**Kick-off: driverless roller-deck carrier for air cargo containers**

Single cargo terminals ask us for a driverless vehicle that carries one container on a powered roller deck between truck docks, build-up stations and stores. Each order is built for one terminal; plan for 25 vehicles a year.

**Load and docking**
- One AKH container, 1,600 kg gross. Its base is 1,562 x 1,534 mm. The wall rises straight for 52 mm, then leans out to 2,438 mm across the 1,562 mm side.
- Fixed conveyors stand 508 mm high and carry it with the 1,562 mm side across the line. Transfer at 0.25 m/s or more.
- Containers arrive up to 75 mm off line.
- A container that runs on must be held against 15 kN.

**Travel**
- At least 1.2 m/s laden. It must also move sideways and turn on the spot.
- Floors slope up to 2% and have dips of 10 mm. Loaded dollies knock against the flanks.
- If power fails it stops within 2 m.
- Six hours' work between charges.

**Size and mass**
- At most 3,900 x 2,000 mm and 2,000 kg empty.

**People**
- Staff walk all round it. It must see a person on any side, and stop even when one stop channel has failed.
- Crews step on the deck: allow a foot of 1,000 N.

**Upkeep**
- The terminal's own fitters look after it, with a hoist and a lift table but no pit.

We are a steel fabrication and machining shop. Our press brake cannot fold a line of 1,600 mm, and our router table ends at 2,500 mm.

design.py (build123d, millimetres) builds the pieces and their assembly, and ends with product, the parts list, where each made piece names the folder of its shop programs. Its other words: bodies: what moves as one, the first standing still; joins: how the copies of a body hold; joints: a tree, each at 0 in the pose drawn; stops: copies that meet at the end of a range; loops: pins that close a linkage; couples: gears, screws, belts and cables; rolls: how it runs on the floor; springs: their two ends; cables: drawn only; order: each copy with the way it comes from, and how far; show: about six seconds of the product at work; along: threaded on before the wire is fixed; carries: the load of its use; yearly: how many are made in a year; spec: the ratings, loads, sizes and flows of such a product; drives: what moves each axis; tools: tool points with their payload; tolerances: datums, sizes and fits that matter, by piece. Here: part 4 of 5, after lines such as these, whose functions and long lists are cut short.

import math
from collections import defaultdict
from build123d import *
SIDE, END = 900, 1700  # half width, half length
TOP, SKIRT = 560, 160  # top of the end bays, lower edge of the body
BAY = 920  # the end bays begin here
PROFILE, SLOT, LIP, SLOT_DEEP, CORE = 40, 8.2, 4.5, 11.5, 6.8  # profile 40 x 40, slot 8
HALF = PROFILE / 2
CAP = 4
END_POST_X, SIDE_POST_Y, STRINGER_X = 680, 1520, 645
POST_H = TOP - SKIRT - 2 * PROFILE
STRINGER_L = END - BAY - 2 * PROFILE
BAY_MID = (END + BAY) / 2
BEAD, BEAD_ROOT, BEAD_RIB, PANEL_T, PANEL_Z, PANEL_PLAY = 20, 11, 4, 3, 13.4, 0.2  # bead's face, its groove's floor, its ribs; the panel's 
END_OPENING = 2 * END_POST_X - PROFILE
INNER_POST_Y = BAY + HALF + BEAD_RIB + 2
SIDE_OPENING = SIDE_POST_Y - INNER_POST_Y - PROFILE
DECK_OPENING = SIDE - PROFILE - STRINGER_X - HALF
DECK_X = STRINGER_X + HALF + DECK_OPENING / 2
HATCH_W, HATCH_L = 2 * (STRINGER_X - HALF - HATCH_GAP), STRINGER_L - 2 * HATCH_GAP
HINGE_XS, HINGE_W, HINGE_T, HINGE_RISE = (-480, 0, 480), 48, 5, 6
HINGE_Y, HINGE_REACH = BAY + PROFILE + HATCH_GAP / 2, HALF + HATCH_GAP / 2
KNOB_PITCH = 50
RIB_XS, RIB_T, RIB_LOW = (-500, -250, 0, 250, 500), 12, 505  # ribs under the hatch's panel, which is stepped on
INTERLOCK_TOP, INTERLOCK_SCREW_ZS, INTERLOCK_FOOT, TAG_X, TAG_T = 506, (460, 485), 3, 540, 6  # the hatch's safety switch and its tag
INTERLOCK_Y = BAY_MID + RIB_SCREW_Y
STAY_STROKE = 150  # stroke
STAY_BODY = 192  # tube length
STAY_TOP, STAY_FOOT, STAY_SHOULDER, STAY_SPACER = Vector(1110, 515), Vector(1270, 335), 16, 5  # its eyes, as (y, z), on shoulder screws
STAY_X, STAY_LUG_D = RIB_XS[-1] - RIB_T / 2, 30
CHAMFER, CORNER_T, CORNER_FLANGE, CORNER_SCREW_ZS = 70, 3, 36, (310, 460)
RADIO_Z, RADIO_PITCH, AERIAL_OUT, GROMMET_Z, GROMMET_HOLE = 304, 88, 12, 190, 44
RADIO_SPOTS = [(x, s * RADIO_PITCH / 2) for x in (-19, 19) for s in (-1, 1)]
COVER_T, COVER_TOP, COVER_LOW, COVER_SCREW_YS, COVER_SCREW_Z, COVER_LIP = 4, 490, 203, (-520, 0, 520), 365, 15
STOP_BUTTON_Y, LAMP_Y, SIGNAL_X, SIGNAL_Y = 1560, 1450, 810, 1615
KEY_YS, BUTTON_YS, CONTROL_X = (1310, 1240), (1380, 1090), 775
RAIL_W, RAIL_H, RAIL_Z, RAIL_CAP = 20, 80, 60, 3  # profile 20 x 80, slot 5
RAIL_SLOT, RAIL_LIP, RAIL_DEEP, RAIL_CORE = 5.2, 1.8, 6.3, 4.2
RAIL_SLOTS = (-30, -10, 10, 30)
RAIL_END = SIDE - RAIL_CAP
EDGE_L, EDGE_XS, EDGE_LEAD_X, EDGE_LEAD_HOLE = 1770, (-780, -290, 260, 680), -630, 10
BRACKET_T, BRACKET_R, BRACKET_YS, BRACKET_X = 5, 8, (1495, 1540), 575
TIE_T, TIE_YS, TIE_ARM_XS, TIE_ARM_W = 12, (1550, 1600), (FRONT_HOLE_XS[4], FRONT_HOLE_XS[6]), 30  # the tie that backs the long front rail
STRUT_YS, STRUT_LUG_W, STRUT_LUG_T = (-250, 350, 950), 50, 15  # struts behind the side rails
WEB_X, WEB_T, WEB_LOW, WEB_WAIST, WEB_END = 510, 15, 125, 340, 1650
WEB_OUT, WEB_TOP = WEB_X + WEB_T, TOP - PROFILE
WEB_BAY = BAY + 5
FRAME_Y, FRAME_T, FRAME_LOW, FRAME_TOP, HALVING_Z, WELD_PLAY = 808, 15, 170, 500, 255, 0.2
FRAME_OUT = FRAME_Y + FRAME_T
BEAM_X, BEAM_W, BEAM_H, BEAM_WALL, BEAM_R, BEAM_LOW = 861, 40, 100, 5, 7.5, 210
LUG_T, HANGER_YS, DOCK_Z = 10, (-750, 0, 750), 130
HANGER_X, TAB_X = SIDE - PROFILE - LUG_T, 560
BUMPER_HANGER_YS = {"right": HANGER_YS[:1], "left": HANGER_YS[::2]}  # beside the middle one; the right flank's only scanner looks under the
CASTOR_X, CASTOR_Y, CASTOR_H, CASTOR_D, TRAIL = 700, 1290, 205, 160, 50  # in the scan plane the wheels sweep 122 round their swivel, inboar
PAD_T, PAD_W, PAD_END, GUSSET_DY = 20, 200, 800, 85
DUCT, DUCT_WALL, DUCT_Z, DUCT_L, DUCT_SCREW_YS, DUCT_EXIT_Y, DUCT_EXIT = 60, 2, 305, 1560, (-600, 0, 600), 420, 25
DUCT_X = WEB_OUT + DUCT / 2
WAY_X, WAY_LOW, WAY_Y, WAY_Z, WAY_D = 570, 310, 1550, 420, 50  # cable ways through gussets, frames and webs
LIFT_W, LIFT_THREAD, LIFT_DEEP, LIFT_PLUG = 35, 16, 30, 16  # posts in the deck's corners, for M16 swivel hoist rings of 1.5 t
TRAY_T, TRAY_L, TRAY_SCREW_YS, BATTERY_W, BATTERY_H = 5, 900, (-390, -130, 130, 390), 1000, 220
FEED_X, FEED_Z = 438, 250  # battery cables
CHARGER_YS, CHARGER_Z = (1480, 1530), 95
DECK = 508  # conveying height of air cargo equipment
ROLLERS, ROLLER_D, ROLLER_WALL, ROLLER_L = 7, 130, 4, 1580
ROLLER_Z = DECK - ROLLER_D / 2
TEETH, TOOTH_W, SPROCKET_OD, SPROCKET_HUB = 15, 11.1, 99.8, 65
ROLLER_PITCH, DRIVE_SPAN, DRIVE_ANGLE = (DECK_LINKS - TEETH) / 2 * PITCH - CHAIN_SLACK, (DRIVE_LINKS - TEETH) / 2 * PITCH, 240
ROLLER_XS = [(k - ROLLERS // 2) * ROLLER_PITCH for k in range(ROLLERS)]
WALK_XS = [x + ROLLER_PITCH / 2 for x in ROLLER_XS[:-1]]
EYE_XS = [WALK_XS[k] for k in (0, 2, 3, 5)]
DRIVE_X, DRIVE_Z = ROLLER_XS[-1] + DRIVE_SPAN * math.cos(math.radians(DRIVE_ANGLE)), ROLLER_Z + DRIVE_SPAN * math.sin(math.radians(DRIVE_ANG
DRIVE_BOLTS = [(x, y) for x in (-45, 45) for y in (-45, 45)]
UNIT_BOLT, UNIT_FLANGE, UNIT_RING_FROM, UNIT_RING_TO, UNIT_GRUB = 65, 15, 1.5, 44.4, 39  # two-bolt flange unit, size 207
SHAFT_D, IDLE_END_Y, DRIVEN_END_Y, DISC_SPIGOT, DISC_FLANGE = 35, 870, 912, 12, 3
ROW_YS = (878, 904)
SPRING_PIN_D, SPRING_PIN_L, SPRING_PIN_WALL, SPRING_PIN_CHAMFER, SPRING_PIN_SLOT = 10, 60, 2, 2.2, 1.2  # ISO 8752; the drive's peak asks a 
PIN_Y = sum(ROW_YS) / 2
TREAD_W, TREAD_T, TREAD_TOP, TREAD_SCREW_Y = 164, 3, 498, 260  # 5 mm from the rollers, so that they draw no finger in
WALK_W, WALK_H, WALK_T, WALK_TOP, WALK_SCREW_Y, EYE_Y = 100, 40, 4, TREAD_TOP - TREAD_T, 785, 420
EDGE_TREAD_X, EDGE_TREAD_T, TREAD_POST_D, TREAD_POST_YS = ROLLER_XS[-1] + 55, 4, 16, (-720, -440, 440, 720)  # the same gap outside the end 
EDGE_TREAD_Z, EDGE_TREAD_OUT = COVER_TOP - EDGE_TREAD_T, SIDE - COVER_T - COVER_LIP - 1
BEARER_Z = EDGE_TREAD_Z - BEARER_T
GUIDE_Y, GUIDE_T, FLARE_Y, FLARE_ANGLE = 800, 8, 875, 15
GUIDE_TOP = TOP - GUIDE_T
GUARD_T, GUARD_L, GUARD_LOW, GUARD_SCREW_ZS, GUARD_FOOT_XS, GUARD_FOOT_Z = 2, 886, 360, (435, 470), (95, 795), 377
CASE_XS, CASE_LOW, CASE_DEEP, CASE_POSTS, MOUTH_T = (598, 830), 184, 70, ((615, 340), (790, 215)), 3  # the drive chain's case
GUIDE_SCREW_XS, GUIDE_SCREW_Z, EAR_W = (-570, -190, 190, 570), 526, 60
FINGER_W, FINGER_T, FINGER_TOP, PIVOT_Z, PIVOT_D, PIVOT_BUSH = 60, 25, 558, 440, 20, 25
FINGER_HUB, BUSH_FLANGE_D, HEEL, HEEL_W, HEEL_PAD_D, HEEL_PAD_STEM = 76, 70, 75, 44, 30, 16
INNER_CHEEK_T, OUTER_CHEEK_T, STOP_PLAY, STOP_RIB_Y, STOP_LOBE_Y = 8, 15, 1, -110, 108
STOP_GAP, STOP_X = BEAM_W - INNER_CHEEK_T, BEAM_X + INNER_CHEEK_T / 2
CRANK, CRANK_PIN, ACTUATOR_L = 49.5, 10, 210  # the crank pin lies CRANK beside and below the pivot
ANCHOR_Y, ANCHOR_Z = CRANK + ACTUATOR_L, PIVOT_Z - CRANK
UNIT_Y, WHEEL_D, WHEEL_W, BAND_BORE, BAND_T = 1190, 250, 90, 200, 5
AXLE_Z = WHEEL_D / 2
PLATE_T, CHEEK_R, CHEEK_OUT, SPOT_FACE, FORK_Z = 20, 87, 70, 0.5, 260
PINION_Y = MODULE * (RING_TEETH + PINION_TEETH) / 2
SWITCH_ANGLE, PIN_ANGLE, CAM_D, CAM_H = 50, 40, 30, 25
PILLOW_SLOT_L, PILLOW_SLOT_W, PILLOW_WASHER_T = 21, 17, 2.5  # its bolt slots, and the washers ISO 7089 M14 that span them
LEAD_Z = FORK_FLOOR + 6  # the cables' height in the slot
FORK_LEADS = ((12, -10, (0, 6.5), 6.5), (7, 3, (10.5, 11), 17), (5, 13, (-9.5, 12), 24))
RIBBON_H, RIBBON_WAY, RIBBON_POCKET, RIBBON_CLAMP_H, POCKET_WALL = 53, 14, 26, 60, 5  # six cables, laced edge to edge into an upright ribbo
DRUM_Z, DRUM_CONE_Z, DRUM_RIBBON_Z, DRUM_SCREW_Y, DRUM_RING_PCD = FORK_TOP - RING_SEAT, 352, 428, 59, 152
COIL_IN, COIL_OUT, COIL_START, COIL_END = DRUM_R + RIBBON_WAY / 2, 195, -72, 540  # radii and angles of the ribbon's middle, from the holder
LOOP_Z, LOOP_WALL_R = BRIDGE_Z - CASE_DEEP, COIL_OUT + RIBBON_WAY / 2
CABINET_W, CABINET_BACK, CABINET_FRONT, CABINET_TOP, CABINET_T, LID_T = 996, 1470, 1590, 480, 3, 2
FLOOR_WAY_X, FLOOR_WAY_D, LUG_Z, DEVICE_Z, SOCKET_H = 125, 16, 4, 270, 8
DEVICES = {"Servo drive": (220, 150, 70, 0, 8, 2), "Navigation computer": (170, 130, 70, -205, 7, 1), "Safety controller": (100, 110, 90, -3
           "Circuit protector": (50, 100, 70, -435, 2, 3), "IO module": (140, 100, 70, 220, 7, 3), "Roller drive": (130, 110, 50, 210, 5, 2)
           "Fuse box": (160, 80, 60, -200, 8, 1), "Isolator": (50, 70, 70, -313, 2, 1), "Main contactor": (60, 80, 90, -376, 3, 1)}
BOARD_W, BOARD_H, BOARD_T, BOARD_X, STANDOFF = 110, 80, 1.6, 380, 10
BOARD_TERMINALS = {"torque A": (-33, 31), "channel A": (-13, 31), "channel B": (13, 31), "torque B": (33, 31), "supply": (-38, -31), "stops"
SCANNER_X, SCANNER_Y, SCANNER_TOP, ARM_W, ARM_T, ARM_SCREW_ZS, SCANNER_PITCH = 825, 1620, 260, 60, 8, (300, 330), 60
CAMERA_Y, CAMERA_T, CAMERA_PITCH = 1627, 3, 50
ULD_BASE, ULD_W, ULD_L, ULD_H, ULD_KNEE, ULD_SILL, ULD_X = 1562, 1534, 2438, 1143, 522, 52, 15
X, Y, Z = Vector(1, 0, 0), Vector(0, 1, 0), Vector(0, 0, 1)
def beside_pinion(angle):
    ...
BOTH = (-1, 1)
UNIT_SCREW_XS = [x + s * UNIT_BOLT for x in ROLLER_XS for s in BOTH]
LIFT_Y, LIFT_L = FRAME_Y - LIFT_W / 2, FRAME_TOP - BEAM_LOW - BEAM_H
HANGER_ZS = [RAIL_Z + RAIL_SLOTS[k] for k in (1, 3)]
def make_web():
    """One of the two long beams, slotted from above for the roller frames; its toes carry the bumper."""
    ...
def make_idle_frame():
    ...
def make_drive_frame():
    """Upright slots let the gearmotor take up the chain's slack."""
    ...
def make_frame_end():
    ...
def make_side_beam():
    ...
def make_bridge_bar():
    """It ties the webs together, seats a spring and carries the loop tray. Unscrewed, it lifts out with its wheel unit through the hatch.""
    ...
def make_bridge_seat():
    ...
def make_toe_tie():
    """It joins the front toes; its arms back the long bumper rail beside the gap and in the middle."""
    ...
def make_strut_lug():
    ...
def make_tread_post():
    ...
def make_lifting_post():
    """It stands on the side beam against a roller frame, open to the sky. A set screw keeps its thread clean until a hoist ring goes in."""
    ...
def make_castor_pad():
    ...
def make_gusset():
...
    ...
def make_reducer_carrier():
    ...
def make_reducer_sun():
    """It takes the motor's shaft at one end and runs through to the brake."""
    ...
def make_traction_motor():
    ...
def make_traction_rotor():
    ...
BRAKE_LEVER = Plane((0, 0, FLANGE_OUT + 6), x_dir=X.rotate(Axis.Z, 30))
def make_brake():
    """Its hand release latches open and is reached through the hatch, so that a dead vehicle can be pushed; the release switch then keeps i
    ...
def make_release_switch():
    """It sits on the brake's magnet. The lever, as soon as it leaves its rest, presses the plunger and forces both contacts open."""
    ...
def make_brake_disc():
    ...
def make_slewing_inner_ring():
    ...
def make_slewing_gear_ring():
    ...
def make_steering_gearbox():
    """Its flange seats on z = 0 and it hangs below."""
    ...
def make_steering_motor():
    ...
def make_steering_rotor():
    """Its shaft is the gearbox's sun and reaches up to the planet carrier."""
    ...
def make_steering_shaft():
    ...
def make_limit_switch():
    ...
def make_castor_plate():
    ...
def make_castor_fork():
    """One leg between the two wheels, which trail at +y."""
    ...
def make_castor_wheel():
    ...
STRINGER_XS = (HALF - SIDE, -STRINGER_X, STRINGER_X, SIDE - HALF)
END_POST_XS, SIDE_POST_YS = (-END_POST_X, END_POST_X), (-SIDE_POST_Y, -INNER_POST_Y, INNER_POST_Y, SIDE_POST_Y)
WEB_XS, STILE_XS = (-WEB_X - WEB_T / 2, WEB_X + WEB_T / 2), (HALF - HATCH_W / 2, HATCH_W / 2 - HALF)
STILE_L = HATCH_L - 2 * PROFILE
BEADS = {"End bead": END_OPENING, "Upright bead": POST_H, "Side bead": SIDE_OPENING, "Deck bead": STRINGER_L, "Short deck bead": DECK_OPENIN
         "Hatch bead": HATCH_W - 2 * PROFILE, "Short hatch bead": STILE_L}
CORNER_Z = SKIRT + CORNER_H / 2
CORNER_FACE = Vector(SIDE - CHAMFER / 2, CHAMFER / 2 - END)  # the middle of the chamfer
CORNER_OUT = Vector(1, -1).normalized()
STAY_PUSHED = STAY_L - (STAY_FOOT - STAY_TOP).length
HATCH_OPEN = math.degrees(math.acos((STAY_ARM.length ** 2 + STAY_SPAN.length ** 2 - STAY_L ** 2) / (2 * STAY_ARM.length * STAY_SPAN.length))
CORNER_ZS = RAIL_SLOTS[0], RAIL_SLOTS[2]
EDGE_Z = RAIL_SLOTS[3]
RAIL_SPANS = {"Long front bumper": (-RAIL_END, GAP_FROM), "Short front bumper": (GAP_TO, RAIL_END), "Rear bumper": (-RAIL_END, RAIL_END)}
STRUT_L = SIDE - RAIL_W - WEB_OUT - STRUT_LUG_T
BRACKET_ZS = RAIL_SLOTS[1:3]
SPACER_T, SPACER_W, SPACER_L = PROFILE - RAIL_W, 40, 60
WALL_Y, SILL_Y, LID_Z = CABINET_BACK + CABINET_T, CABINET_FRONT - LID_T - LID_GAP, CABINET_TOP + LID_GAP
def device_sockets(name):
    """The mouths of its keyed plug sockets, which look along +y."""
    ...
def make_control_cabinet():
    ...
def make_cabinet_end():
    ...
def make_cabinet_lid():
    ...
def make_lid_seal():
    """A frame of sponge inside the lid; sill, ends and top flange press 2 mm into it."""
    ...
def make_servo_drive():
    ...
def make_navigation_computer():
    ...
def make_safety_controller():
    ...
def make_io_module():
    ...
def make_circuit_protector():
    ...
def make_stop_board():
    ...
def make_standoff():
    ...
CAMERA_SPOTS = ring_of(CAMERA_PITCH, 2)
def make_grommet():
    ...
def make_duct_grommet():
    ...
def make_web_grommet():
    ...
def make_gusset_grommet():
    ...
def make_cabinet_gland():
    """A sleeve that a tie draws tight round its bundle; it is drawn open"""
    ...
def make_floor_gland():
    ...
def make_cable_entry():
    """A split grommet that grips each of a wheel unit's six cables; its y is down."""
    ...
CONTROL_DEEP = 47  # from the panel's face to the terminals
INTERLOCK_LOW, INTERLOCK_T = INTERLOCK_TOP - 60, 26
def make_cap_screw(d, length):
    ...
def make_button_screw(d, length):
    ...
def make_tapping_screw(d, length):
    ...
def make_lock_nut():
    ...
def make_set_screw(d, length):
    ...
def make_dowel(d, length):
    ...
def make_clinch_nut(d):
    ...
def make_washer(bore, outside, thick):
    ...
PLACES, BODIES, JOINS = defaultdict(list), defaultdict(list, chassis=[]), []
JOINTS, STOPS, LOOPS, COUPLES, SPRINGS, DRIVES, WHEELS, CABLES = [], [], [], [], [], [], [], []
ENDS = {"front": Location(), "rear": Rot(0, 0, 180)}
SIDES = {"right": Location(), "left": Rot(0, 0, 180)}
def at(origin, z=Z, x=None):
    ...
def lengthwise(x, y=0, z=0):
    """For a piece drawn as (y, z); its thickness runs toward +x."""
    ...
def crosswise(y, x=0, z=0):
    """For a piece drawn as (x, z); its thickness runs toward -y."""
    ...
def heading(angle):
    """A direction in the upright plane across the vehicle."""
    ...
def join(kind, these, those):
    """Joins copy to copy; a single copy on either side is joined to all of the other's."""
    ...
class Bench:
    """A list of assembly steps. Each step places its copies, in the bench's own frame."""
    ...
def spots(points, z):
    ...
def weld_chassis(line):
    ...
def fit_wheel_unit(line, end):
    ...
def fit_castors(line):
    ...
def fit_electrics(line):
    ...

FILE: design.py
def fit_deck(line):
    spot, clock = Vector(DRIVE_X, FRAME_Y, DRIVE_Z), heading(DRIVE_ANGLE + 90 - 180 / TEETH)
    motor = line.unit([("Deck gearmotor", at(spot, Y, -X)), ("Deck gearmotor shaft", at(spot, Y, clock), "deck drive")], -Y, 200)
    line.put("Washer M10", [at(spot + Vector(x, FRAME_T, z), Y) for x, z in DRIVE_BOLTS], Y, 20)
    line.screws("Cap screw M10x35", [spot + Vector(x, FRAME_T + 2, z) for x, z in DRIVE_BOLTS], Y)
    spot = Vector(DRIVE_X, ROW_YS[0], DRIVE_Z)
    driver = line.put("Drive sprocket", at(spot, Y, clock), Y, 60, "deck drive")
    line.screws("Set screw M8x12", [spot - Y * 20 + clock * 30], clock, "deck drive")
    line.joint("deck", "hinge", "chassis", "deck drive", spot, Y)
    DRIVES.append({"joint": "deck", "by": motor, "rated": 150, "peak": 300, "speed": 257, "brake": True})  # 2.4 N m x 70 x 0.9, 3000 rpm
    guards = {}
    for s, piece in zip(BOTH, GUARDS):
        guards[s] = line.put(piece, lengthwise(s * GUARD_X))
        line.screws("Button screw M6x12", [(s * (WEB_X + WEB_T / 2), WEB_BAY - GUARD_T, z) for z in GUARD_SCREW_ZS], -Y, beyond=200)
        line.screws("Button screw M6x12", [(s * x, FRAME_OUT + GUARD_T, GUARD_FOOT_Z) for x in GUARD_FOOT_XS], Y, beyond=WEB_BAY - FRAME_OUT)
    sprockets, tubes = [], []
    for k, x in enumerate(ROLLER_XS):
        body, axis, clock = f"roller {k + 1}", Vector(x, 0, ROLLER_Z), heading(90 + k % 2 * 180 / TEETH)
        roller = line.aside(body)
        tubes += roller.put("Roller tube", at(axis, Z, Y))
        shaft = roller.put("Roller shaft", at(axis + Y * (PIN_Y - SHAFT_PIN), clock, Y), Y, SHAFT_L)
        for s in BOTH:
            join("weld", roller.put("Roller disc", at(axis + Y * s * ROLLER_L / 2, s * Y, clock), s * Y, 150), shaft + tubes[-1:])
            face = axis + Y * s * FRAME_OUT
            roller.unit([("Bearing housing", at(face, s * Y, -s * X), "chassis"), ("Bearing ring", at(face, s * Y, Z))], s * Y, 100)
            roller.screws("Set screw M8x12", [face + Vector(0, s * UNIT_GRUB, SHAFT_D / 2 + 12)], Z)
        middle = axis + Y * PIN_Y
        sprockets += roller.put("Roller sprocket", at(middle, Y, clock), Y, 50)
        join("press", roller.put("Spring pin", at(middle + clock * SPRING_PIN_L / 2, clock, Y), clock, 150), shaft + sprockets[-1:])
        line.take(body, roller)
        for s in BOTH:
            line.screws("Cap screw M14x30", [axis + Vector(t * UNIT_BOLT, s * (FRAME_OUT + UNIT_FLANGE), 0) for t in BOTH], s * Y)
        line.joint(body, "hinge", "chassis", body, axis, Y)

    def loop(piece, place, follower, drive, between):
        belt = line.copy(piece, place)
        line.steps.append({"put": [belt], "in_place": "opened"})
        COUPLES.append({"follows": follower, "drive": drive, "between": between, "belt": belt})

    loop("Drive chain", at((ROLLER_XS[-1], ROW_YS[0], ROLLER_Z), -Y, heading(DRIVE_ANGLE)), f"roller {ROLLERS}", "deck", [sprockets[-1], driver[0]])
    for k in reversed(range(ROLLERS - 1)):
        s = -1 if k % 2 else 1
        loop("Deck chain", at((ROLLER_XS[k + k % 2], ROW_YS[k % 2], ROLLER_Z), -s * Y, s * X), f"roller {k + 1}", f"roller {k + 2}", sprockets[k:k + 2])
    for s, sheet in guards.items():
        join("snap", sheet, line.put("Guard plug", [at((x, WEB_BAY, ROLLER_Z), Y) for x in UNIT_SCREW_XS if s * x > 0], Y, 20))
    posts, case = [Vector(x, FRAME_OUT, z) for x, z in CASE_POSTS], line.aside()
    line.put("Case standoff", [at(p, Y) for p in posts], Y, 90)
    join("weld", case.put("Chain case face", crosswise(FRAME_OUT + CASE_DEEP + GUARD_T)), case.put("Chain case wall", crosswise(FRAME_OUT + CASE_DEEP - CASE_WALL["width"] / 2), -Y, 80))
    line.take("chain case", case, Y, 80)
    line.screws("Button screw M6x12", [p + Y * (CASE_DEEP + GUARD_T) for p in posts], Y)
    for x in WALK_XS:
        walk, sheet = ("Photocell walk plate", "Photocell tread") if x in EYE_XS else ("Walk plate", "Tread")
        line.put(walk, at((x, 0, WALK_TOP), -Z, Y))
        line.put(sheet, Pos(x, 0, WALK_TOP))
        line.screws("Button screw M8x16", [(x, s * WALK_SCREW_Y, TREAD_TOP) for s in BOTH], Z)
        line.screws("Button screw M4x8", [(x, s * TREAD_SCREW_Y, TREAD_TOP) for s in BOTH], Z)
    line.put("Photocell", [Pos(x, EYE_Y, TREAD_TOP) for x in EYE_XS], Z, 100)
    for end, frame in zip(reversed(ENDS), ENDS.values()):
        bench = line.turned_to(frame)
        guide = bench.aside()
        face = guide.put("Guide face", Pos(0, 0, GUIDE_SCREW_Z))
        join("weld", face, guide.put("Guide top", Pos(0, 0, GUIDE_TOP), Z, 30))  # stitched, from the middle outward
        join("weld", face, guide.put("Mouth plate", [Pos(0, 0, FRAME_TOP - MOUTH_T), at((0, 0, FRAME_TOP), -Z, -X)], -Z, 30))
        bench.take(f"{end} guide", guide)
        bench.screws("Countersunk screw M8x20", [(x, GUIDE_Y, GUIDE_SCREW_Z) for x in GUIDE_SCREW_XS], -Y)
    return tubes


STOPS_DOWN = {f"{side} stop": 90 for side in SIDES}


def fit_stop(line, side, cheeks):
    here = line.turned_to(SIDES[side])
    finger, case, rod = f"{side} finger", f"{side} actuator", f"{side} actuator rod"
    pivot, crank, anchor = Vector(STOP_X, 0, PIVOT_Z), Vector(STOP_X, CRANK, ANCHOR_Z), Vector(STOP_X, ANCHOR_Y, ANCHOR_Z)
    bench = here.aside(finger)
    blade = bench.put("Stop finger", lengthwise(STOP_X - FINGER_T / 2, 0, PIVOT_Z))
    for s in BOTH:
        for piece, spot in (("Stop bush", pivot), ("Heel pad", pivot - Z * HEEL)):
            join("press", blade, bench.put(piece, at(spot + X * s * FINGER_T / 2, s * X), s * X, 30))
    actuator = bench.unit([("Actuator", at(anchor, -X, -Y), case), ("Actuator rod", at(anchor, -X, -Y), rod)], Y, 80)
    join("press", actuator[1:], bench.put("Dowel 10x30", at(crank - X * 15, X), X, 60, rod))
    here.take(f"{side} stop", bench, Z, 250)
    for pin, spot in (("Pivot pin", pivot), ("Anchor pin", anchor)):
        join("press", here.put(pin, at(spot - X * (STOP_GAP / 2 + INNER_CHEEK_T), X), X, 80), cheeks)
    here.put("Tread bearer", Pos(0, 0, BEARER_Z), Z, 100)
    here.put("Edge tread", Pos(0, 0, EDGE_TREAD_Z), Z, 100)
    here.screws("Button screw M6x25", [(BEAM_X, y, COVER_TOP) for y in TREAD_POST_YS], Z)
    here.screws("Set screw M16x16", [(BEAM_X, s * LIFT_Y, FRAME_TOP) for s in BOTH], Z)
    here.put("Photocell", at((HANGER_X + LUG_T, 0, DOCK_Z), X), X, 100)
    here.joint(f"{side} stop", "hinge", "chassis", finger, pivot, -X, range=[0, 90])
    here.joint(case, "hinge", "chassis", case, anchor, X, range=[-6, 6])
    here.joint(rod, "slide", case, rod, anchor - Y * 100, -Y, range=[0, 2 * CRANK])
    LOOPS.append({"between": [rod, finger], "at": here.point(crank), "axis": here.way(X)})
    DRIVES.append({"joint": f"{side} stop", "by": actuator, "rated": 24, "peak": 24, "speed": 53, "brake": True})  # 500 N on the crank at its shortest lever; the screw locks itself


def glaze(bench, place, w, h, beads, sheet, way, first=-1):
    """Four mitred beads and their panel, slid in from the open side of a frame."""
    bench.put(beads[0], place * Rot(0, 0, 90 + 90 * first) * Pos(0, -h / 2), way, h + 20)
    bench.put(beads[1], [place * Rot(0, 0, a) * Pos(0, -w / 2) for a in (90, -90)], way, h + 20)
    bench.put(sheet, place * Pos(0, 0, PANEL_Z), way, h + 20)
    bench.put(beads[0], place * Rot(0, 0, 90 - 90 * first) * Pos(0, -h / 2), way, 40)


def cap(bench, rail, spots_out, piece="End cap"):
    for spot, out in spots_out:
        join("press", rail, bench.put(piece, at(spot, out, Z), out, 20))


SCANNERS = (("front", "left"), ("rear", "left"), ("rear", "right"))  # the last one watches the right flank


def fit_lower_body(line):
    low, mid, sunk = SKIRT + HALF, SKIRT + PROFILE + POST_H / 2, SKIRT + SLOT_DEEP
    for side, frame in SIDES.items():
        here, x = line.turned_to(frame), SIDE - HALF
        wall = here.aside()
        rail = wall.put("Side lower rail", at((x, 0, low), Z, Y))
        wall.nuts("Slot nut", [Vector(SIDE - PROFILE + LIP, y, low) for y in HANGER_YS], -X, Y, 2400)
        cap(wall, rail, [(Vector(x, s * (SIDE_POST_Y + HALF - CAP), low), s * Y) for s in BOTH])
        wall.put("Upright", [at((x, y, mid), s * Y, Z) for y, s in zip(SIDE_POST_YS, (1, -1, 1, -1))], Z, 50)
        wall.screws("Cap screw M8x50", [(x, y, sunk) for y in SIDE_POST_YS], -Z)
        here.take(f"{side} wall", wall, X, 100)
        here.screws("Cap screw M6x20", [(HANGER_X, y, low) for y in HANGER_YS], -X, then=Vector(0, 100, -SKIRT))
    for end, side in SCANNERS:
        bench, y = line.turned_to(SIDES[side]), SCANNER_Y * (1 if (end == "front") == (side == "left") else -1)
        arm = bench.aside()
        arm.put("Scanner arm", crosswise(y))
        arm.unit([(piece, Pos(SCANNER_X, y, SCANNER_TOP)) for piece in ("Scanner", "Scanner hood")], -Z, 30)
        arm.screws("Cap screw M5x16", [(SCANNER_X + s * SCANNER_PITCH / 2, y, SCANNER_TOP + ARM_T) for s in BOTH], Z)
        bench.take(f"{end} {side} scanner", arm, X, 420)
        bench.screws("Cap screw M8x16", [(WEB_OUT + ARM_T, y, z) for z in ARM_SCREW_ZS], X)
    for end, frame in ENDS.items():
        here, y = line.turned_to(frame), HALF - END
        wall = here.aside()
        rail = wall.put("End lower rail", Pos(0, y, low))
        wall.nuts("Slot nut", [Vector(s * TAB_X, PROFILE - END - LIP, low) for s in BOTH], Y, X, 1300)
        wall.nuts("Slot nut", [Vector(x, y, SKIRT + LIP) for x, _ in CAMERA_SPOTS], -Z, X, 800)
        cap(wall, rail, [(Vector(s * (END_POST_X + HALF - CAP), y, low), s * X) for s in BOTH])
        wall.put("Upright", [at((x, y, mid), -s * X, Z) for x, s in zip(END_POST_XS, BOTH)], Z, 50)
        wall.screws("Cap screw M8x50", [(x, y, sunk) for x in END_POST_XS], -Z)
        eye, under = wall.aside(), Pos(0, -CAMERA_Y, SKIRT - CAMERA_T)
        eye.put("Camera plate", under)
        eye.unit([("Camera", under), ("Camera lens", under)], -Z, 30)
        eye.screws("Cap screw M5x10", [(x, -CAMERA_Y, SKIRT) for x, _ in CAMERA_SPOTS], Z)
        wall.take(f"{end} camera", eye, -Z, 30)
        wall.screws("Button screw M6x12", [(x, y, SKIRT - CAMERA_T) for x, _ in CAMERA_SPOTS], -Z)
        here.take(f"{end} wall", wall, -Y, 150)
        here.screws("Cap screw M6x20", [(s * TAB_X, -WEB_END, low) for s in BOTH], Y)


def fit_corners(line):
    """Their screws go through the uprights from the openings, which are glazed after them."""
    for frame, panels in zip(ENDS.values(), (("Radio corner", "Front scanner corner"), ("Rear scanner corner", "Plain corner"))):
        here = line.turned_to(frame)
        for s, piece in zip((1, -1), panels):
            face = at(CORNER_FACE + Z * RADIO_Z, CORNER_OUT, Z.cross(CORNER_OUT))
            posts = ((Vector(s * END_POST_X, HALF - END), s * X), (Vector(s * (SIDE - HALF), -SIDE_POST_Y), -Y))
            bench = here.aside()
            sheet = bench.put(piece, Pos(0, 0, CORNER_Z) * Rot(0, 90 - 90 * s, 0))
            for post, way in posts:
                join("press", sheet, bench.put("Clinch nut M6", [at(post + way * (HALF + CORNER_T) + Z * z, way) for z in CORNER_SCREW_ZS], way, 10))
            if piece == "Radio corner":
                join("press", sheet, bench.put("Clinch nut M4", [face * at((x, y, -CORNER_T), -Z) for x, y in RADIO_SPOTS], -CORNER_OUT, 10))
            here.take(piece.lower(), bench, Vector(s, -1).normalized(), 200)
            for post, way in posts:
                here.screws("Cap screw M6x35", [post + way * (SLOT_DEEP - HALF) + Z * z for z in CORNER_SCREW_ZS], -way, beyond=15)
            if piece == "Radio corner":
                join("snap", sheet, here.put("Grommet", at(CORNER_FACE + Z * GROMMET_Z, CORNER_OUT), CORNER_OUT, 20))
                here.unit([("Radio" + part, face) for part in ("", " top", " bottom", " aerial", " plug")], CORNER_OUT, 100)
                here.screws("Cap screw M4x8", [(face * Pos(x, y, 3)).position for x, y in RADIO_SPOTS], CORNER_OUT)


def glaze_walls(line):
    mid = (TOP + SKIRT) / 2
    for side, end in zip(SIDES.values(), ENDS.values()):
        for s in BOTH:
            glaze(line.turned_to(side), lengthwise(SIDE - HALF, s * (INNER_POST_Y + SIDE_POST_Y) / 2, mid), SIDE_OPENING, POST_H, ("Side bead", "Upright bead"), "Side panel", Z)
        glaze(line.turned_to(end), crosswise(HALF - END, 0, mid), END_OPENING, POST_H, ("End bead", "Upright bead"), "End panel", Z)


DECK_FACE = TOP - HALF + PANEL_Z + PANEL_T
CONTROLS = {"front": [*[("Key switch", -CONTROL_X, y) for y in KEY_YS], *[("Push button", -CONTROL_X, y) for y in BUTTON_YS]], "rear": []}
for controls in CONTROLS.values():
    controls += [(piece, s * DECK_X, y) for s in BOTH for piece, y in (("Stop button", STOP_BUTTON_Y), ("Amber lamp", LAMP_Y))]


def fit_top(line, end):
    here, z = line.turned_to(ENDS[end]), TOP - HALF
    top = here.aside()
    inner = top.put("Inner top rail", Pos(0, -BAY - HALF, z))
    top.nuts("Slot nut", [Vector(x, -BAY - HALF, TOP - LIP) for x in HINGE_XS], Z, X, 1400)
    top.put("Side top rail", [at((x, -BAY_MID, z), Z, -Y) for x in STRINGER_XS[::3]], -Y, 50)
    top.put("Stringer", [at((x, -BAY_MID, z), Z, Y) for x in STRINGER_XS[1:3]], -Y, 50)
    top.screws("Cap screw M8x50", [(x, -BAY - SLOT_DEEP, z) for x in STRINGER_XS], Y)
    for s, sheet in zip(BOTH, ("Control panel", "Front deck panel") if end == "front" else ["Rear deck panel"] * 2):
        glaze(top, Pos(s * DECK_X, -BAY_MID, z), DECK_OPENING, STRINGER_L, ("Short deck bead", "Deck bead"), sheet, -Y, 1)
    outer = top.put("End top rail", Pos(0, HALF - END, z), -Y, 50)
    top.screws("Cap screw M8x50", [(x, SLOT_DEEP - END, z) for x in STRINGER_XS], -Y)
    for rail, y in ((inner, -BAY - HALF), (outer, HALF - END)):
        cap(top, rail, [(Vector(s * (SIDE - CAP), y, z), s * X) for s in BOTH])
    for piece, x, y in CONTROLS[end]:
        parts = [piece + part for part in (("", " collar", " head", " disc") if piece == "Stop button" else ("",))]
        top.unit([(part, Pos(x, -y, DECK_FACE)) for part in parts], Z, 60)
        under = Pos(x, -y, DECK_FACE - PANEL_T)
        top.put(*(("Contact block", under) if piece == "Stop button" else ("Control nut", under * Rot(180, 0, 0))), -Z, 60)
    for s in BOTH if end == "front" else ():
        top.unit([(part, Pos(s * SIGNAL_X, -SIGNAL_Y, DECK_FACE)) for part in ("Signal post", "Signal cap")], Z, 40)
        top.put("Signal nut", at((s * SIGNAL_X, -SIGNAL_Y, DECK_FACE - PANEL_T), -Z), -Z, 50)
    here.take(f"{end} top", top, Z, 100)
    posts = [*[(x, HALF - END) for x in END_POST_XS], *[(x, -SIDE_POST_Y) for x in STRINGER_XS[::3]], *[(x, -BAY - HALF) for x in WEB_XS]]
    here.screws("Cap screw M8x50", spots(posts, TOP - SLOT_DEEP), Z)

    name = f"{end} hatch"
    hatch, near, far = here.aside(name), -HINGE_Y - HINGE_REACH, HALF - BAY_MID - HATCH_L / 2
    hatch.put("Hatch rail", Pos(0, near, z) * Rot(0, 0, 180))
    hatch.nuts("Slot nut", [Vector(x, near, TOP - LIP) for x in HINGE_XS], Z, X, 1150)
    hatch.put("Hatch stile", [at((x, -BAY_MID, z), Z, Y) for x in STILE_XS], -Y, 50)
    hatch.screws("Cap screw M8x50", [(x, near + HALF - SLOT_DEEP, z) for x in STILE_XS], Y)
    glaze(hatch, Pos(0, -BAY_MID, z), BEADS["Hatch bead"], STILE_L, ("Hatch bead", "Short hatch bead"), "Hatch panel", -Y, 1)
    rail = hatch.put("Hatch rail", Pos(0, far, z), -Y, 50)
    hatch.screws("Cap screw M8x50", [(x, far - HALF + SLOT_DEEP, z) for x in STILE_XS], -Y)
    hatch.nuts("Slot nut", [Vector(s * KNOB_PITCH / 2, far, TOP - LIP) for s in BOTH], Z, X, 700)
    hatch.put("Hatch knob", Pos(0, far, TOP), Z, 30)
    hatch.screws("Button screw M6x16", [(s * KNOB_PITCH / 2, far, TOP + 5) for s in BOTH], Z)
    for y, xs in ((near, RIB_XS), (far, (*RIB_XS, TAG_X))):
        hatch.nuts("Slot nut", [Vector(x, y, WEB_TOP + LIP) for x in xs], -Z, X, 1200)
    hatch.put("Hatch rib", [lengthwise(x - RIB_T / 2, -BAY_MID) for x in RIB_XS], -Z, 60)
    hatch.screws("Cap screw M6x25", [(x, y, RIB_LOW) for x in RIB_XS for y in (near, far)], -Z)
    hatch.put("Hatch tag", at((TAG_X, far, WEB_TOP), -Z), -Z, 20)
    hatch.screws("Button screw M6x16", [(TAG_X, far, WEB_TOP - TAG_T)], -Z)
    head, foot = [Vector(STAY_X, -eye.X, eye.Y) for eye in (STAY_TOP, STAY_FOOT)]
    tube, rod, slant = f"{end} stay", f"{end} stay rod", (foot - head).normalized()
    middle = X * (STAY_SHOULDER + STAY_SPACER) / 2
    strut = at(head - middle, X, slant)
    hatch.put("Stay spacer", at(head, -X), -X, 20)
    stay = hatch.unit([("Gas spring tube", strut, tube), ("Gas spring rod", strut * Pos(-STAY_PUSHED, 0), rod)], -Z, 60)
    hatch.put("Shoulder screw", at(head, -X), -X, 30)
    here.put("Stay spacer", at(foot, -X), -X, 20)
    here.take(name, hatch, Z, 300)
    here.steps.append({"put": [here.copy("Shoulder screw", at(foot, -X))], "path": [here.way(-X * 30), here.way(-Z * 500)]})
    for x in HINGE_XS:
        pin = Vector(x, -HINGE_Y, TOP + HINGE_RISE)
        here.unit([("Fixed leaf", Pos(pin)), ("Hatch leaf", Pos(pin), name)], Z, 60)
        for s, body in ((1, "chassis"), (-1, name)):
            here.screws("Countersunk screw M6x16", [(x, s * HINGE_REACH - HINGE_Y, TOP + HINGE_T)], Z, body)
    # The gas spring's end of stroke stops the open hatch, and its force holds it there. Shut, it bears half the hatch's weight, so that the hatch lies on both webs.
    here.joint(name, "hinge", "chassis", name, (0, -HINGE_Y, TOP + HINGE_RISE), -X, range=[0, round(HATCH_OPEN, 1)], holds_by=stay)
    here.joint(tube, "hinge", name, tube, strut.position, X, range=[0, 80])
    here.joint(rod, "slide", tube, rod, strut.position + slant * STAY_BODY, slant, range=[round(STAY_PUSHED - STAY_STROKE, 1), round(STAY_PUSHED, 1)])
    LOOPS.append({"between": [rod, "chassis"], "at": here.point(foot - middle), "axis": here.way(X)})
    STOPS.append({"joint": name, "at": 0, "between": [rail[0], "Web-1"]})


def fit_covers_and_bumper(line):
    for (side, frame), ahead in zip(SIDES.items(), (1, -1)):
        here = line.turned_to(frame)
        here.put("Bumper strut", [Pos(SIDE - RAIL_W - STRUT_L / 2, ahead * y, RAIL_Z) for y in STRUT_YS], X, 400)
        here.screws("Cap screw M5x35", [(WEB_OUT, ahead * y, z) for y in STRUT_YS for z in HANGER_ZS], -X)
        cover = here.aside()
        join("glue", cover.put("Side cover", lengthwise(SIDE - COVER_T)), cover.put("Cover lip", at((SIDE - COVER_T, 0, COVER_TOP), -Z, -Y), -X, 30))
        here.take(f"{side} cover", cover, X, 100)
        here.screws("Button screw M6x12", [(SIDE, y, COVER_SCREW_Z) for y in COVER_SCREW_YS], X)
        here.put("Bumper spacer", [at((SIDE - RAIL_W - SPACER_T / 2, y, sum(HANGER_ZS) / 2), X, Z) for y in (0, *BUMPER_HANGER_YS[side])], X, 100)
        rail = here.aside()
        rail.put("Side bumper", at((SIDE - RAIL_W / 2, 0, RAIL_Z), Z, Y))
        hidden = [(y, z) for y in BUMPER_HANGER_YS[side] for z in HANGER_ZS]
        rail.nuts("Small slot nut", [Vector(SIDE - RAIL_W + RAIL_LIP, y, z) for y, z in hidden], -X, Y, 2500)
        here.take(f"{side} bumper", rail, X, 100)
        here.screws("Button screw M5x50", [(SIDE, 0, z) for z in HANGER_ZS], X)
        here.screws("Cap screw M5x35", [(HANGER_X, y, z) for y, z in hidden], -X)
    for (end, frame), names in zip(ENDS.items(), (list(RAIL_SPANS)[:2], list(RAIL_SPANS)[2:])):
        here, y = line.turned_to(frame), -END - RAIL_W / 2
        for s in BOTH:
            here.put("Bumper bracket", Pos(0, 0, RAIL_Z) * Rot(0, 90 - 90 * s, 0), -Y, 250)
            here.screws("Cap screw M8x16", [(s * (WEB_OUT + BRACKET_T), -v, RAIL_Z) for v in BRACKET_YS], s * X)
        bar, face = here.aside(), crosswise(-END - RAIL_W, 0, RAIL_Z + EDGE_Z)
        bar.unit([("Edge carrier", face), ("Contact edge", face)])
        for name in names:
            x0, x1 = RAIL_SPANS[name]
            rail = bar.put(name, Pos((x0 + x1) / 2, y, RAIL_Z), Y, 50)
            if x0 < EDGE_LEAD_X:
                join("snap", rail, bar.put("Bumper grommet", at((EDGE_LEAD_X, -END, RAIL_Z + RAIL_SLOTS[1]), Y), Y, 30))
            bar.screws("Button screw M5x25", [(x, -END, RAIL_Z + EDGE_Z) for x in EDGE_XS if x0 < x < x1], Y)
            for s in (s for s in BOTH if x0 < s * BRACKET_X < x1):
                bar.nuts("Small slot nut", [Vector(s * BRACKET_X, -END - RAIL_LIP, RAIL_Z + z) for z in BRACKET_ZS], Y, s * X, 350)
                cap(bar, rail, [(Vector(s * RAIL_END, y, RAIL_Z), s * X)], "Bumper cap")
        here.take(f"{end} bumper", bar, -Y, 100)
        here.screws("Button screw M5x35", [(s * (SIDE - RAIL_W / 2), -END - RAIL_W, RAIL_Z + z) for s in BOTH for z in CORNER_ZS], -Y)
        here.screws("Cap screw M5x10", [(s * BRACKET_X, BRACKET_T - END, RAIL_Z + z) for s in BOTH for z in BRACKET_ZS], Y)
    line.screws("Button screw M5x35", [(x, -END - RAIL_W, RAIL_Z + RAIL_SLOTS[2]) for x in TIE_ARM_XS], -Y)


def load_container(line):
    straps = [at((ULD_X + s * (ULD_W / 2 - 55), t * (ULD_L / 2 - 8), DECK + 880), t * Y, -t * X) for s in BOTH for t in BOTH]
    line.unit([("Container", Pos(ULD_X, 0, DECK), "container"), *[("Container strap", p, "container") for p in straps]], Z, 200)
    line.joint("load", "slide", "chassis", "container", (0, 0, DECK), X, range=[-1700, 1700], loose=True, after=STOPS_DOWN)


LINE = Bench()
weld_chassis(LINE)
fit_castors(LINE)
fit_electrics(LINE)
TUBES = fit_deck(LINE)
for k, side in enumerate(SIDES):
    fit_stop(LINE, side, [f"{which} stop cheek-{k + 1}" for which in ("Inner", "Outer")])
for end in ENDS:
    fit_wheel_unit(LINE, end)
fit_lower_body(LINE)
fit_corners(LINE)
glaze_walls(LINE)
for end in ENDS:
    fit_top(LINE, end)
fit_covers_and_bumper(LINE)
load_container(LINE)


# ================================================================ cables
BEND = 3.3  # radius, in diameters
LANES, SOCKETS = defaultdict(list), {}


def rounded(corners, radius):
    """Points and directions along a line of straight runs whose corners are rounded."""
    corners = [Vector(p) for p in corners]
    runs = [(b - a).normalized() for a, b in zip(corners, corners[1:])]
    way = [(corners[0], runs[0])]
    for p, before, after in zip(corners[1:], runs, runs[1:]):
        back = radius * math.tan(math.radians(before.get_angle(after)) / 2)
        way += [(p - before * back, before), (p + after * back, after)] if back > 0.2 else []
    return [*way, (corners[-1], runs[-1])]

def cable(d, legs, finish="black rubber", bench=LINE):
    """legs: (body, points with their directions)."""
    CABLES.append({"d": d, "finish": finish, "through": [[body, bench.point(p), bench.way(v)] for body, way in legs for p, v in way]})


def lead(d, corners, moving=None, **more):
    """moving: (body, corners) of the cable's far end; it hangs free between the two."""
    cable(d, [(body, rounded(line, BEND * d)) for body, line in [("chassis", corners), *([moving] if moving else [])]], **more)


def lane(bundle, d):
    """The free place nearest to a bundle's middle; thick cables lie beside it."""
    grid = sorted((Vector(u, v) for u in range(-20, 21) for v in range(-20, 21)), key=lambda p: p.length)
    spot = next(p for p in grid if p.length >= d / 2 - 4 and all((p - q).length >= (d + e) / 2 for q, e in LANES[bundle]))
    LANES[bundle].append((spot, d))
    return spot.X, spot.Y


def socket(end, name, index=0):
    """The mouth of one of a cabinet unit's free sockets."""
    free = SOCKETS.setdefault((end, name), [(ENDS[end] * crosswise(-WALL_Y, DEVICES[name][3], DEVICE_Z) * Pos(p)).position for p in device_sockets(name)])
    return free.pop(index)


def terminal(name):
    """From a terminal of the stop board out into the cabinet."""
    x, z = BOARD_TERMINALS[name]
    spot = Vector(BOARD_X + x, -WALL_Y - STANDOFF - BOARD_T - 12, DEVICE_Z + z)
    return [spot, spot - Y * (40 if z > 0 else 50)]


def above(spot, z):
    return Vector(spot.X, spot.Y, z)


def patch(d, start, finish_at, z, **more):
    """A cable inside a cabinet, arched from socket to socket."""
    lead(d, [*start, above(start[-1], z), above(finish_at[-1], z), *finish_at[::-1]], **more)


def into_cabinet(d, s, e, plug):
    """From outside the web on side s of end e, through it, to a plug."""
    u, v = lane((s, e), d)
    y, z = e * (WAY_Y + u), WAY_Z + v
    return [Vector(s * WAY_X, y, z), Vector(plug[-1].X + s * 60, y, z), above(plug[-1], z), *plug[::-1]]


def along_web(s, e, u, v):
    """From the duct's mouth through the gussets, toward end e."""
    return [(s * (DUCT_X + u), e * (FRAME_OUT + 40), DUCT_Z + v), (s * (WAY_X + u), e * (CASTOR_Y - GUSSET_DY - 40), WAY_LOW + v), (s * (WAY_X + u), e * (CASTOR_Y + GUSSET_DY + 50), WAY_LOW + v)]


def from_duct(d, s, e, plug, u, v):
    inside = into_cabinet(d, s, e, plug)
    return [*along_web(s, e, u, v), inside[0] + X * s * u, *inside[1:]]


def trunk(d, s, rear, front, **more):
    """From a plug in the power cabinet, by the duct on side s, to one in the control cabinet."""
    place = lane(s, d)
    lead(d, from_duct(d, s, 1, rear, *place)[::-1] + from_duct(d, s, -1, front, *place), **more)


def from_deck(d, corners, s, exit_y, e, plug):
    """From the middle bay down through a duct's exit and on to the cabinet at end e."""
    u, v = lane(s, d)
    a, b = lane((s, exit_y), d)
    top = Vector(s * (DUCT_X + a), exit_y + b, corners[-1][2])
    lead(d, [*corners, top, above(top, DUCT_Z + min(v, 25 - BEND * d)), *from_duct(d, s, e, plug, u, v)])


def from_end_bay(d, end, corners, unit):
    """From something in an end bay to a unit of the control cabinet. The corners are given as in the front bay."""
    corners = [(ENDS[end] * Pos(p)).position for p in corners]
    s = 1 if corners[0].X > 0 else -1
    plug = [socket("front", unit, -(s > 0))]
    if end == "front":
        inside = into_cabinet(d, s, -1, plug)
        lead(d, [*corners, above(corners[-1], inside[0].Z), *inside])
    else:
        u, v = lane(s, d)
        lead(d, [*corners, above(corners[-1], WAY_Z + v), (s * (WAY_X + u), WAY_Y - 30, WAY_Z + v), *along_web(s, 1, u, v)[::-1], *from_duct(d, s, -1, plug, u, v)])


def coil(share):
    """The ribbon's middle, from the holder (0) down onto the tray and in to the drum (1)."""
    fade = lambda t: math.cos(math.pi / 2 * min(t, 1))
    lying = LOOP_Z + RIBBON_H / 2
    z = lying + (WAY_Z - lying) * fade(5 * share) ** 2 + (DRUM_RIBBON_Z - lying) * fade(4 - 4 * share) ** 2
    return Vector(COIL_IN + (COIL_OUT - COIL_IN) * fade(share) ** 3, 0, z).rotate(Axis.Z, COIL_START + share * (COIL_END - COIL_START))


def wire_wheel_unit(end):
    """Six cables leave the servo drive and lie in the loop tray as one upright ribbon, coiled like a clock spring. They go down the drum and follow the fork's slot to either side.

    All 1.45 m between the two clamps winds and unwinds, on a radius of 7.5 diameters or more; that gives 160 degrees each way, and the hard stops stand at 132.
    The coil's outer part is drawn on the chassis and its inner part on the fork, and the lacing is left out"""
    bench, fork = LINE.turned_to(ENDS[end] * Pos(0, -UNIT_Y, 0)), f"{end} fork"
    slot, wall, steps = FORK_Z + LEAD_Z, UNIT_Y - CABINET_BACK, 20
    switch_x, switch_y = beside_pinion(SWITCH_ANGLE)[1]
    switch = lambda s, y: [(s * 0.92 * switch_x, y, slot), (s * switch_x, y, 205), (s * switch_x, switch_y, 205), (s * switch_x, switch_y, FORK_Z - 20)]
    power, signal, limit = [y for _, y, *_ in FORK_LEADS]
    ends = [(-9, -35, switch(-1, -limit)),  # x of its drop in the drum, at the top and at the slot, and its way on
            (-1, -30, [(-111, -signal, slot), (-111, -signal, AXLE_Z + 60)]),  # brake and its release switch
            (15, -12, [(-118, -power, slot), (-118, -power, 200), (-118, PINION_Y, FORK_Z - 123), (-46, PINION_Y, FORK_Z - 123)]),  # steering motor and encoder
            (29, 15, [(120, power, slot), (120, power, AXLE_Z + 71)]),  # traction motor
            (40, 34, [(124, signal, slot), (124, signal, AXLE_Z + 71)]),  # its encoder
            (48, 42, switch(1, limit))]
    plugs = [(bench.frame.inverse() * Pos(socket(end, "Servo drive", 1))).position for _ in ends]
    for (d, _, entry, rise), (drop, foot, way), plug in zip([*FORK_LEADS[::-1], *FORK_LEADS], ends, [plugs[k] for k in (4, 0, 2, 3, 5, 1)]):  # in the entry's order, so that none cross
        s = math.copysign(1, foot)
        x, z, up = s * entry[0], WAY_Z + s * entry[1], Z * s * rise
        held, along = coil(0) + up, Y.rotate(Axis.Z, COIL_START)
        turn = held + along * (x - held.X) / along.X
        fixed = rounded([plug, above(plug, z), (x, wall - 10, z), (x, wall + 15, z), above(turn - Y * 35, held.Z), turn, held + along * POCKET_END], BEND * d)
        wound = [(coil(k / steps) + up, (coil(k / steps + 0.001) - coil(k / steps - 0.001)).normalized()) for k in range(1, steps + 1)]
        curled = DRUM_POCKET + Z * DRUM_RIBBON_Z + up
        inside = rounded([curled - X * POCKET_END, Vector(drop, curled.Y, curled.Z), (foot, way[0][1], slot), *way], BEND * d)
        cable(d, [("chassis", fixed + wound[:5]), (fork, wound[8:] + inside)], "#e07818 plastic" if d > 9 else "black rubber", bench)
    brake = at((0, 0, AXLE_Z), -X, -Y)
    tail = [*[BRAKE_LEVER.from_local_coords((68, y, 22)) for y in (8, 26)], BRAKE_LEVER.origin + Vector(8, 56.5, 22)]  # from the release switch to the coil's socket
    cable(3, [(fork, rounded([(brake * Pos(p)).position for p in tail], BEND * 3))], bench=bench)


def wire_power():
    plus, orange = {"finish": "#c01818 plastic"}, {"finish": "#e07818 plastic"}
    contactor, fuses = [[[socket("rear", name)] for _ in range(DEVICES[name][4])] for name in ("Main contactor", "Fuse box")]
    y = CABINET_FRONT - 14
    for dx, plug, more in ((7, socket("rear", "Isolator", -1), plus), (-7, fuses[3][0], {})):
        x = FEED_X + dx
        lead(12, [(x, TRAY_L / 2 + 30, FEED_Z), (x, y, FEED_Z), (x, y, 400 - 2 * dx), above(plug, 400 - 2 * dx), plug], **more)
        lead(12, [(x, 15 - CHARGER_YS[0], 85), (x, -CASTOR_Y - 90, 85), (x, -UNIT_Y, FEED_Z), (x, -TRAY_L / 2 - 30, FEED_Z)], **more)  # charge
    patch(12, [socket("rear", "Isolator")], fuses[2], 360, **plus)  # to the main fuse
    patch(12, fuses[1], contactor[0], 373, **plus)
    patch(12, contactor[1], fuses[0], 360, **plus)  # back to the drives' fuses
    trunk(16, 1, fuses[5], [socket("front", "Servo drive", -1)], **orange)
    for d, fuse, unit, z in ((16, fuses[4], "Servo drive", 410), (12, fuses[6], "Roller drive", 445), (8, fuses[7], "Converter", 460)):
        patch(d, fuse, [socket("rear", unit, 1)], z, **orange)
    motor = (DRIVE_X, FRAME_Y - 270, DRIVE_Z + 75)
    from_deck(12, [motor, (*motor[:2], 380)], 1, DUCT_EXIT_Y, 1, [socket("rear", "Roller drive")])
    trunk(9, -1, [socket("rear", "Converter")], [socket("front", "Circuit protector")])  # 24 V
    for d, plug, z in ((5, [socket("front", "Safety controller", -1)], 360), (6, [socket("front", "Navigation computer", -1)], 392), (5, [socket("front", "IO module")], 469),
                       (7, terminal("supply"), 447), (7, [socket("front", "Servo drive", -1)], 400)):
        patch(d, [socket("front", "Circuit protector")], plug, z)
    for name, z in (("torque A", 395), ("torque B", 407)):
        patch(5, terminal(name), [socket("front", "Servo drive", -1)], z)
    for d, s, z in ((7, -1, 395), (5, -1, 402), (5, 1, 432)):  # on from drive to drive: 24 V, torque A and torque B
        trunk(d, s, [socket("rear", "Roller drive")], [socket("front", "Servo drive")])
        patch(d, [socket("rear", "Roller drive")], [socket("rear", "Servo drive", -1)], z)
    trunk(6, 1, contactor[2], terminal("contactor"))  # coil and mirror contact
    patch(7, terminal("stops"), [socket("front", "IO module", -1)], 377)
    plug = socket("rear", "Servo drive")
    lead(7, [(FEED_X, TRAY_L / 2 + 30, FEED_Z + 11), (FEED_X, y - 20, FEED_Z + 11), (FEED_X, y - 20, 452), above(plug, 452), plug], finish="grey rubber")  # the battery's fieldbus


def wire_signals():
    grey = {"finish": "grey rubber"}
    trunk(7, -1, [socket("rear", "Roller drive")], [socket("front", "Navigation computer")], **grey)  # fieldbus, from unit to unit
    patch(7, [socket("rear", "Roller drive")], [socket("rear", "Servo drive", -1)], 385, **grey)
    for one, other, z in (("Safety controller", "Navigation computer", 375), ("Navigation computer", "Servo drive", 385), ("Servo drive", "IO module", 385)):
        patch(7, [socket("front", one, -1)], [socket("front", other)], z, **grey)
    for name, z in (("channel A", 455), ("channel B", 462)):
        patch(6, [socket("front", "Safety controller", -1)], terminal(name), z)
    for end in ENDS:
        for piece, x, y in CONTROLS[end]:
            top = Vector(x, -y, DECK_FACE - CONTROL_DEEP)
            from_end_bay(5, end, [top], "Safety controller" if piece == "Stop button" else "IO module")
        x, z = EDGE_LEAD_X, RAIL_Z + RAIL_SLOTS[1]
        out = -END - RAIL_W - 16
        for dx, dz in ((28, 1.6), (53, -1.6)):  # two leads from the edge's switching strip, side by side near the grommet
            from_end_bay(3, end, [(x + dx, out, RAIL_Z + EDGE_Z - 13), (x + dx, out, z + dz), (x, out, z + dz), (x, -WAY_Y + 3 * dz, z + dz)], "Safety controller")
        from_end_bay(4, end, [(WEB_OUT + INTERLOCK_T / 2, -INTERLOCK_Y, INTERLOCK_LOW)], "Safety controller")
    for s in BOTH:
        from_end_bay(4, "front", [(s * SIGNAL_X, -SIGNAL_Y, DECK_FACE - 14)], "IO module")
    for end, side in SCANNERS:
        s = -1 if (end == "front") == (side == "left") else 1
        from_end_bay(7, end, [(s * (SCANNER_X - 34), 34 - SCANNER_Y, SCANNER_TOP - 78), (s * (SCANNER_X - 100), 100 - SCANNER_Y, SCANNER_TOP - 78)], "Safety controller")
    aerial = CORNER_FACE + CORNER_OUT * AERIAL_OUT
    from_end_bay(6, "front", [above(aerial, RADIO_Z - 82), above(aerial, GROMMET_Z), above(aerial - CORNER_OUT * 170, GROMMET_Z)], "Navigation computer")
    z = SKIRT - CAMERA_T - 14
    camera = [Vector(p) for p in ((95, -CAMERA_Y, z), (FLOOR_WAY_X, -CAMERA_Y, z), (FLOOR_WAY_X, -CAMERA_Y, z - 41), (FLOOR_WAY_X, -WAY_Y, z - 41), (FLOOR_WAY_X, -WAY_Y, 340))]
    patch(6, camera, [socket("front", "Navigation computer")], 440)
    trunk(6, -1, [p.rotate(Axis.Z, 180) for p in camera], [socket("front", "Navigation computer")])
    for s in BOTH:
        u, v = lane(s, 6)
        a, b = lane((s, -s * DUCT_EXIT_Y), 6)
        z = ANCHOR_Z - 33
        top = Vector(s * (DUCT_X + a), b - s * DUCT_EXIT_Y, z)
        way = [(s * STOP_X, s * (ANCHOR_Y + 80), z), (s * STOP_X, s * (ANCHOR_Y + 130), z), (s * CASTOR_X, s * (ANCHOR_Y + 130), z), top, above(top, DUCT_Z), *from_duct(6, s, -1, [socket("front", "IO module")], u, v)]
        lead(6, way[::-1], (f"{'right' if s > 0 else 'left'} actuator", [(s * STOP_X, s * ANCHOR_Y, z), (s * STOP_X, s * (ANCHOR_Y - 20), z)]))
        from_deck(4, [(s * (HANGER_X + LUG_T - 40), 0, DOCK_Z), (s * WALK_XS[-1], 0, DOCK_Z), (s * WALK_XS[-1], 0, 365)], s, -s * DUCT_EXIT_Y, -1, [socket("front", "IO module")])
    for x, z in zip(EYE_XS, (365, 360, 368, 372)):
        s = 1 if x > WEB_X else -1
        from_deck(4, [(x, EYE_Y, TREAD_TOP - 40), (x, EYE_Y, z)], s, -s * DUCT_EXIT_Y, -1, [socket("front", "IO module")])


for end in ENDS:
    wire_wheel_unit(end)
wire_power()
wire_signals()


def placed(piece, shape):
    return [place * shape for place in PLACES[piece]]


if __name__ == "__main__":
    assembly = Compound(children=[
        *placed("Web", make_web()),  # Web
        *placed("Idle frame", make_idle_frame()),  # Idle frame
        *placed("Drive frame", make_drive_frame()),  # Drive frame
        *placed("Bridge bar", make_bridge_bar()),  # Bridge bar
        *placed("Bridge seat", make_bridge_seat()),  # Bridge seat
        *placed("Toe tie", make_toe_tie()),  # Toe tie
        *placed("Strut lug", make_strut_lug()),  # Strut lug
        *placed("Cleat", make_cleat()),  # Cleat
        *placed("Side beam", make_side_beam()),  # Side beam
        *placed("Frame end", make_frame_end()),  # Frame end
        *placed("Inner stop cheek", make_inner_stop_cheek()),  # Inner stop cheek
        *placed("Outer stop cheek", make_outer_stop_cheek()),  # Outer stop cheek
        *placed("Stop rib", make_stop_rib()),  # Stop rib
        *placed("Tread post", make_tread_post()),  # Tread post
        *placed("Lifting post", make_lifting_post()),  # Lifting post
        *placed("Set screw M16x16", make_set_screw(LIFT_THREAD, LIFT_PLUG)),  # Set screw M16x16
        *placed("Cover lug", make_cover_lug()),  # Cover lug
        *placed("Hanger", make_hanger()),  # Hanger
        *placed("Rail hanger", make_rail_hanger()),  # Rail hanger
        *placed("Middle hanger", make_middle_hanger()),  # Middle hanger
        *placed("Castor pad", make_castor_pad()),  # Castor pad
        *placed("Gusset", make_gusset()),  # Gusset
        *placed("Stay lug", make_stay_lug()),  # Stay lug
        *placed("Rail tab", make_rail_tab()),  # Rail tab
        *placed("Cabinet lug", make_cabinet_lug()),  # Cabinet lug
        *placed("Fork plate", make_fork_plate()),  # Fork plate
        *placed("Dowel 8x24", make_dowel(8, 24)),  # Dowel 8x24
        *placed("Dowel 16x55", make_dowel(16, 55)),  # Dowel 16x55
        *placed("Fork cheek", make_fork_cheek()),  # Fork cheek
        *placed("Cap screw M10x30", make_cap_screw(10, 30)),  # Cap screw M10x30
        *placed("Cap screw M10x35", make_cap_screw(10, 35)),  # Cap screw M10x35
        *placed("Cable clamp", make_cable_clamp()),  # Cable clamp
        *placed("Slewing inner ring", make_slewing_inner_ring()),  # Slewing inner ring
        *placed("Slewing gear ring", make_slewing_gear_ring()),  # Slewing gear ring
        *placed("Wheel hub", make_wheel_hub()),  # Wheel hub
        *placed("Tyre band", make_tyre_band()),  # Tyre band
        *placed("Tyre", make_tyre()),  # Tyre
        *placed("Bearing cup", make_bearing_cup()),  # Bearing cup
        *placed("Bearing cone", make_bearing_cone()),  # Bearing cone
        *placed("Shaft seal", make_shaft_seal()),  # Shaft seal
        *placed("Reducer housing", make_reducer_housing()),  # Reducer housing
        *placed("Reducer carrier", make_reducer_carrier()),  # Reducer carrier
        *placed("Reducer sun", make_reducer_sun()),  # Reducer sun
        *placed("Cap screw M8x30", make_cap_screw(8, 30)),  # Cap screw M8x30
        *placed("Cap screw M8x25", make_cap_screw(8, 25)),  # Cap screw M8x25
        *placed("Spindle shim", make_spindle_shim()),  # Spindle shim
        *placed("Brake spindle", make_brake_spindle()),  # Brake spindle
        *placed("Brake seal", make_brake_seal()),  # Brake seal
        *placed("Brake", make_brake()),  # Brake
        *placed("Release switch", make_release_switch()),  # Release switch
        *placed("Brake disc", make_brake_disc()),  # Brake disc
        *placed("Cap screw M5x55", make_cap_screw(5, 55)),  # Cap screw M5x55
        *placed("Traction motor", make_traction_motor()),  # Traction motor
        *placed("Traction rotor", make_traction_rotor()),  # Traction rotor
        *placed("Steering gearbox", make_steering_gearbox()),  # Steering gearbox
        *placed("Steering motor", make_steering_motor()),  # Steering motor
        *placed("Steering rotor", make_steering_rotor()),  # Steering rotor
        *placed("Steering shaft", make_steering_shaft()),  # Steering shaft
        *placed("Pinion", make_pinion()),  # Pinion
        *placed("Pinion washer", make_washer(6.6, 28, 2)),  # Pinion washer
        *placed("Cap screw M6x16", make_cap_screw(6, 16)),  # Cap screw M6x16
        *placed("Limit switch", make_limit_switch()),  # Limit switch
        *placed("Sprung plate", make_sprung_plate()),  # Sprung plate
        *placed("Swing axle", make_swing_axle()),  # Swing axle
        *placed("Pillow block", make_pillow_block()),  # Pillow block
        *placed("Pillow ring", make_pillow_ring()),  # Pillow ring
        *placed("Set screw M6x8", make_set_screw(6, 8)),  # Set screw M6x8
        *placed("Steering cam", make_steering_cam()),  # Steering cam
        *placed("Loop tray", make_loop_tray()),  # Loop tray
        *placed("Loop wall", make_loop_wall()),  # Loop wall
        *placed("Ribbon holder", make_ribbon_holder()),  # Ribbon holder
        *placed("Tapping screw 4.2x16", make_tapping_screw(4.2, 16)),  # Tapping screw 4.2x16
        *placed("Lock nut M6", make_lock_nut()),  # Lock nut M6
        *placed("Cable drum", make_cable_drum()),  # Cable drum
        *placed("Drum ring", make_drum_ring()),  # Drum ring
        *placed("Washer M6", make_washer(6.4, 12, 1.6)),  # Washer M6
        *placed("Cap screw M6x80", make_cap_screw(6, 80)),  # Cap screw M6x80
        *placed("Ribbon clamp", make_ribbon_clamp()),  # Ribbon clamp
        *placed("Cap screw M6x50", make_cap_screw(6, 50)),  # Cap screw M6x50
        *placed("Spring", make_spring()),  # Spring
        *placed("Guide post", make_guide_post()),  # Guide post
        *placed("Post washer", make_washer(13, 37, 3)),  # Post washer
        *placed("Cap screw M12x25", make_cap_screw(12, 25)),  # Cap screw M12x25
        *placed("Cap screw M12x60", make_cap_screw(12, 60)),  # Cap screw M12x60
        *placed("Washer M14", make_washer(15, 28, PILLOW_WASHER_T)),  # Washer M14
        *placed("Cap screw M14x35", make_cap_screw(14, 35)),  # Cap screw M14x35
        *placed("Castor plate", make_castor_plate()),  # Castor plate
        *placed("Castor fork", make_castor_fork()),  # Castor fork
        *placed("Castor wheel", make_castor_wheel()),  # Castor wheel
        *placed("Web grommet", make_web_grommet()),  # Web grommet
        *placed("Gusset grommet", make_gusset_grommet()),  # Gusset grommet
        *placed("Duct", make_duct()),  # Duct
        *placed("Duct grommet", make_duct_grommet()),  # Duct grommet
        *placed("Cap screw M5x10", make_cap_screw(5, 10)),  # Cap screw M5x10
        *placed("Control cabinet", make_control_cabinet()),  # Control cabinet
        *placed("Clinch nut M5", make_clinch_nut(5)),  # Clinch nut M5
        *placed("Cabinet end", make_cabinet_end()),  # Cabinet end
        *placed("Cabinet gland", make_cabinet_gland()),  # Cabinet gland
        *placed("Floor gland", make_floor_gland()),  # Floor gland
        *placed("Button screw M8x12", make_button_screw(8, 12)),  # Button screw M8x12
        *placed("Cable entry", make_cable_entry()),  # Cable entry
        *placed("Grommet", make_grommet()),  # Grommet
        *placed("Servo drive", make_servo_drive()),  # Servo drive
        *placed("Navigation computer", make_navigation_computer()),  # Navigation computer
        *placed("Safety controller", make_safety_controller()),  # Safety controller
        *placed("Circuit protector", make_circuit_protector()),  # Circuit protector
        *placed("IO module", make_io_module()),  # IO module
        *placed("Standoff", make_standoff()),  # Standoff
        *placed("Stop board", make_stop_board()),  # Stop board
        *placed("Cap screw M3x6", make_cap_screw(3, 6)),  # Cap screw M3x6
        *placed("Cabinet lid", make_cabinet_lid()),  # Cabinet lid
        *placed("Lid seal", make_lid_seal()),  # Lid seal
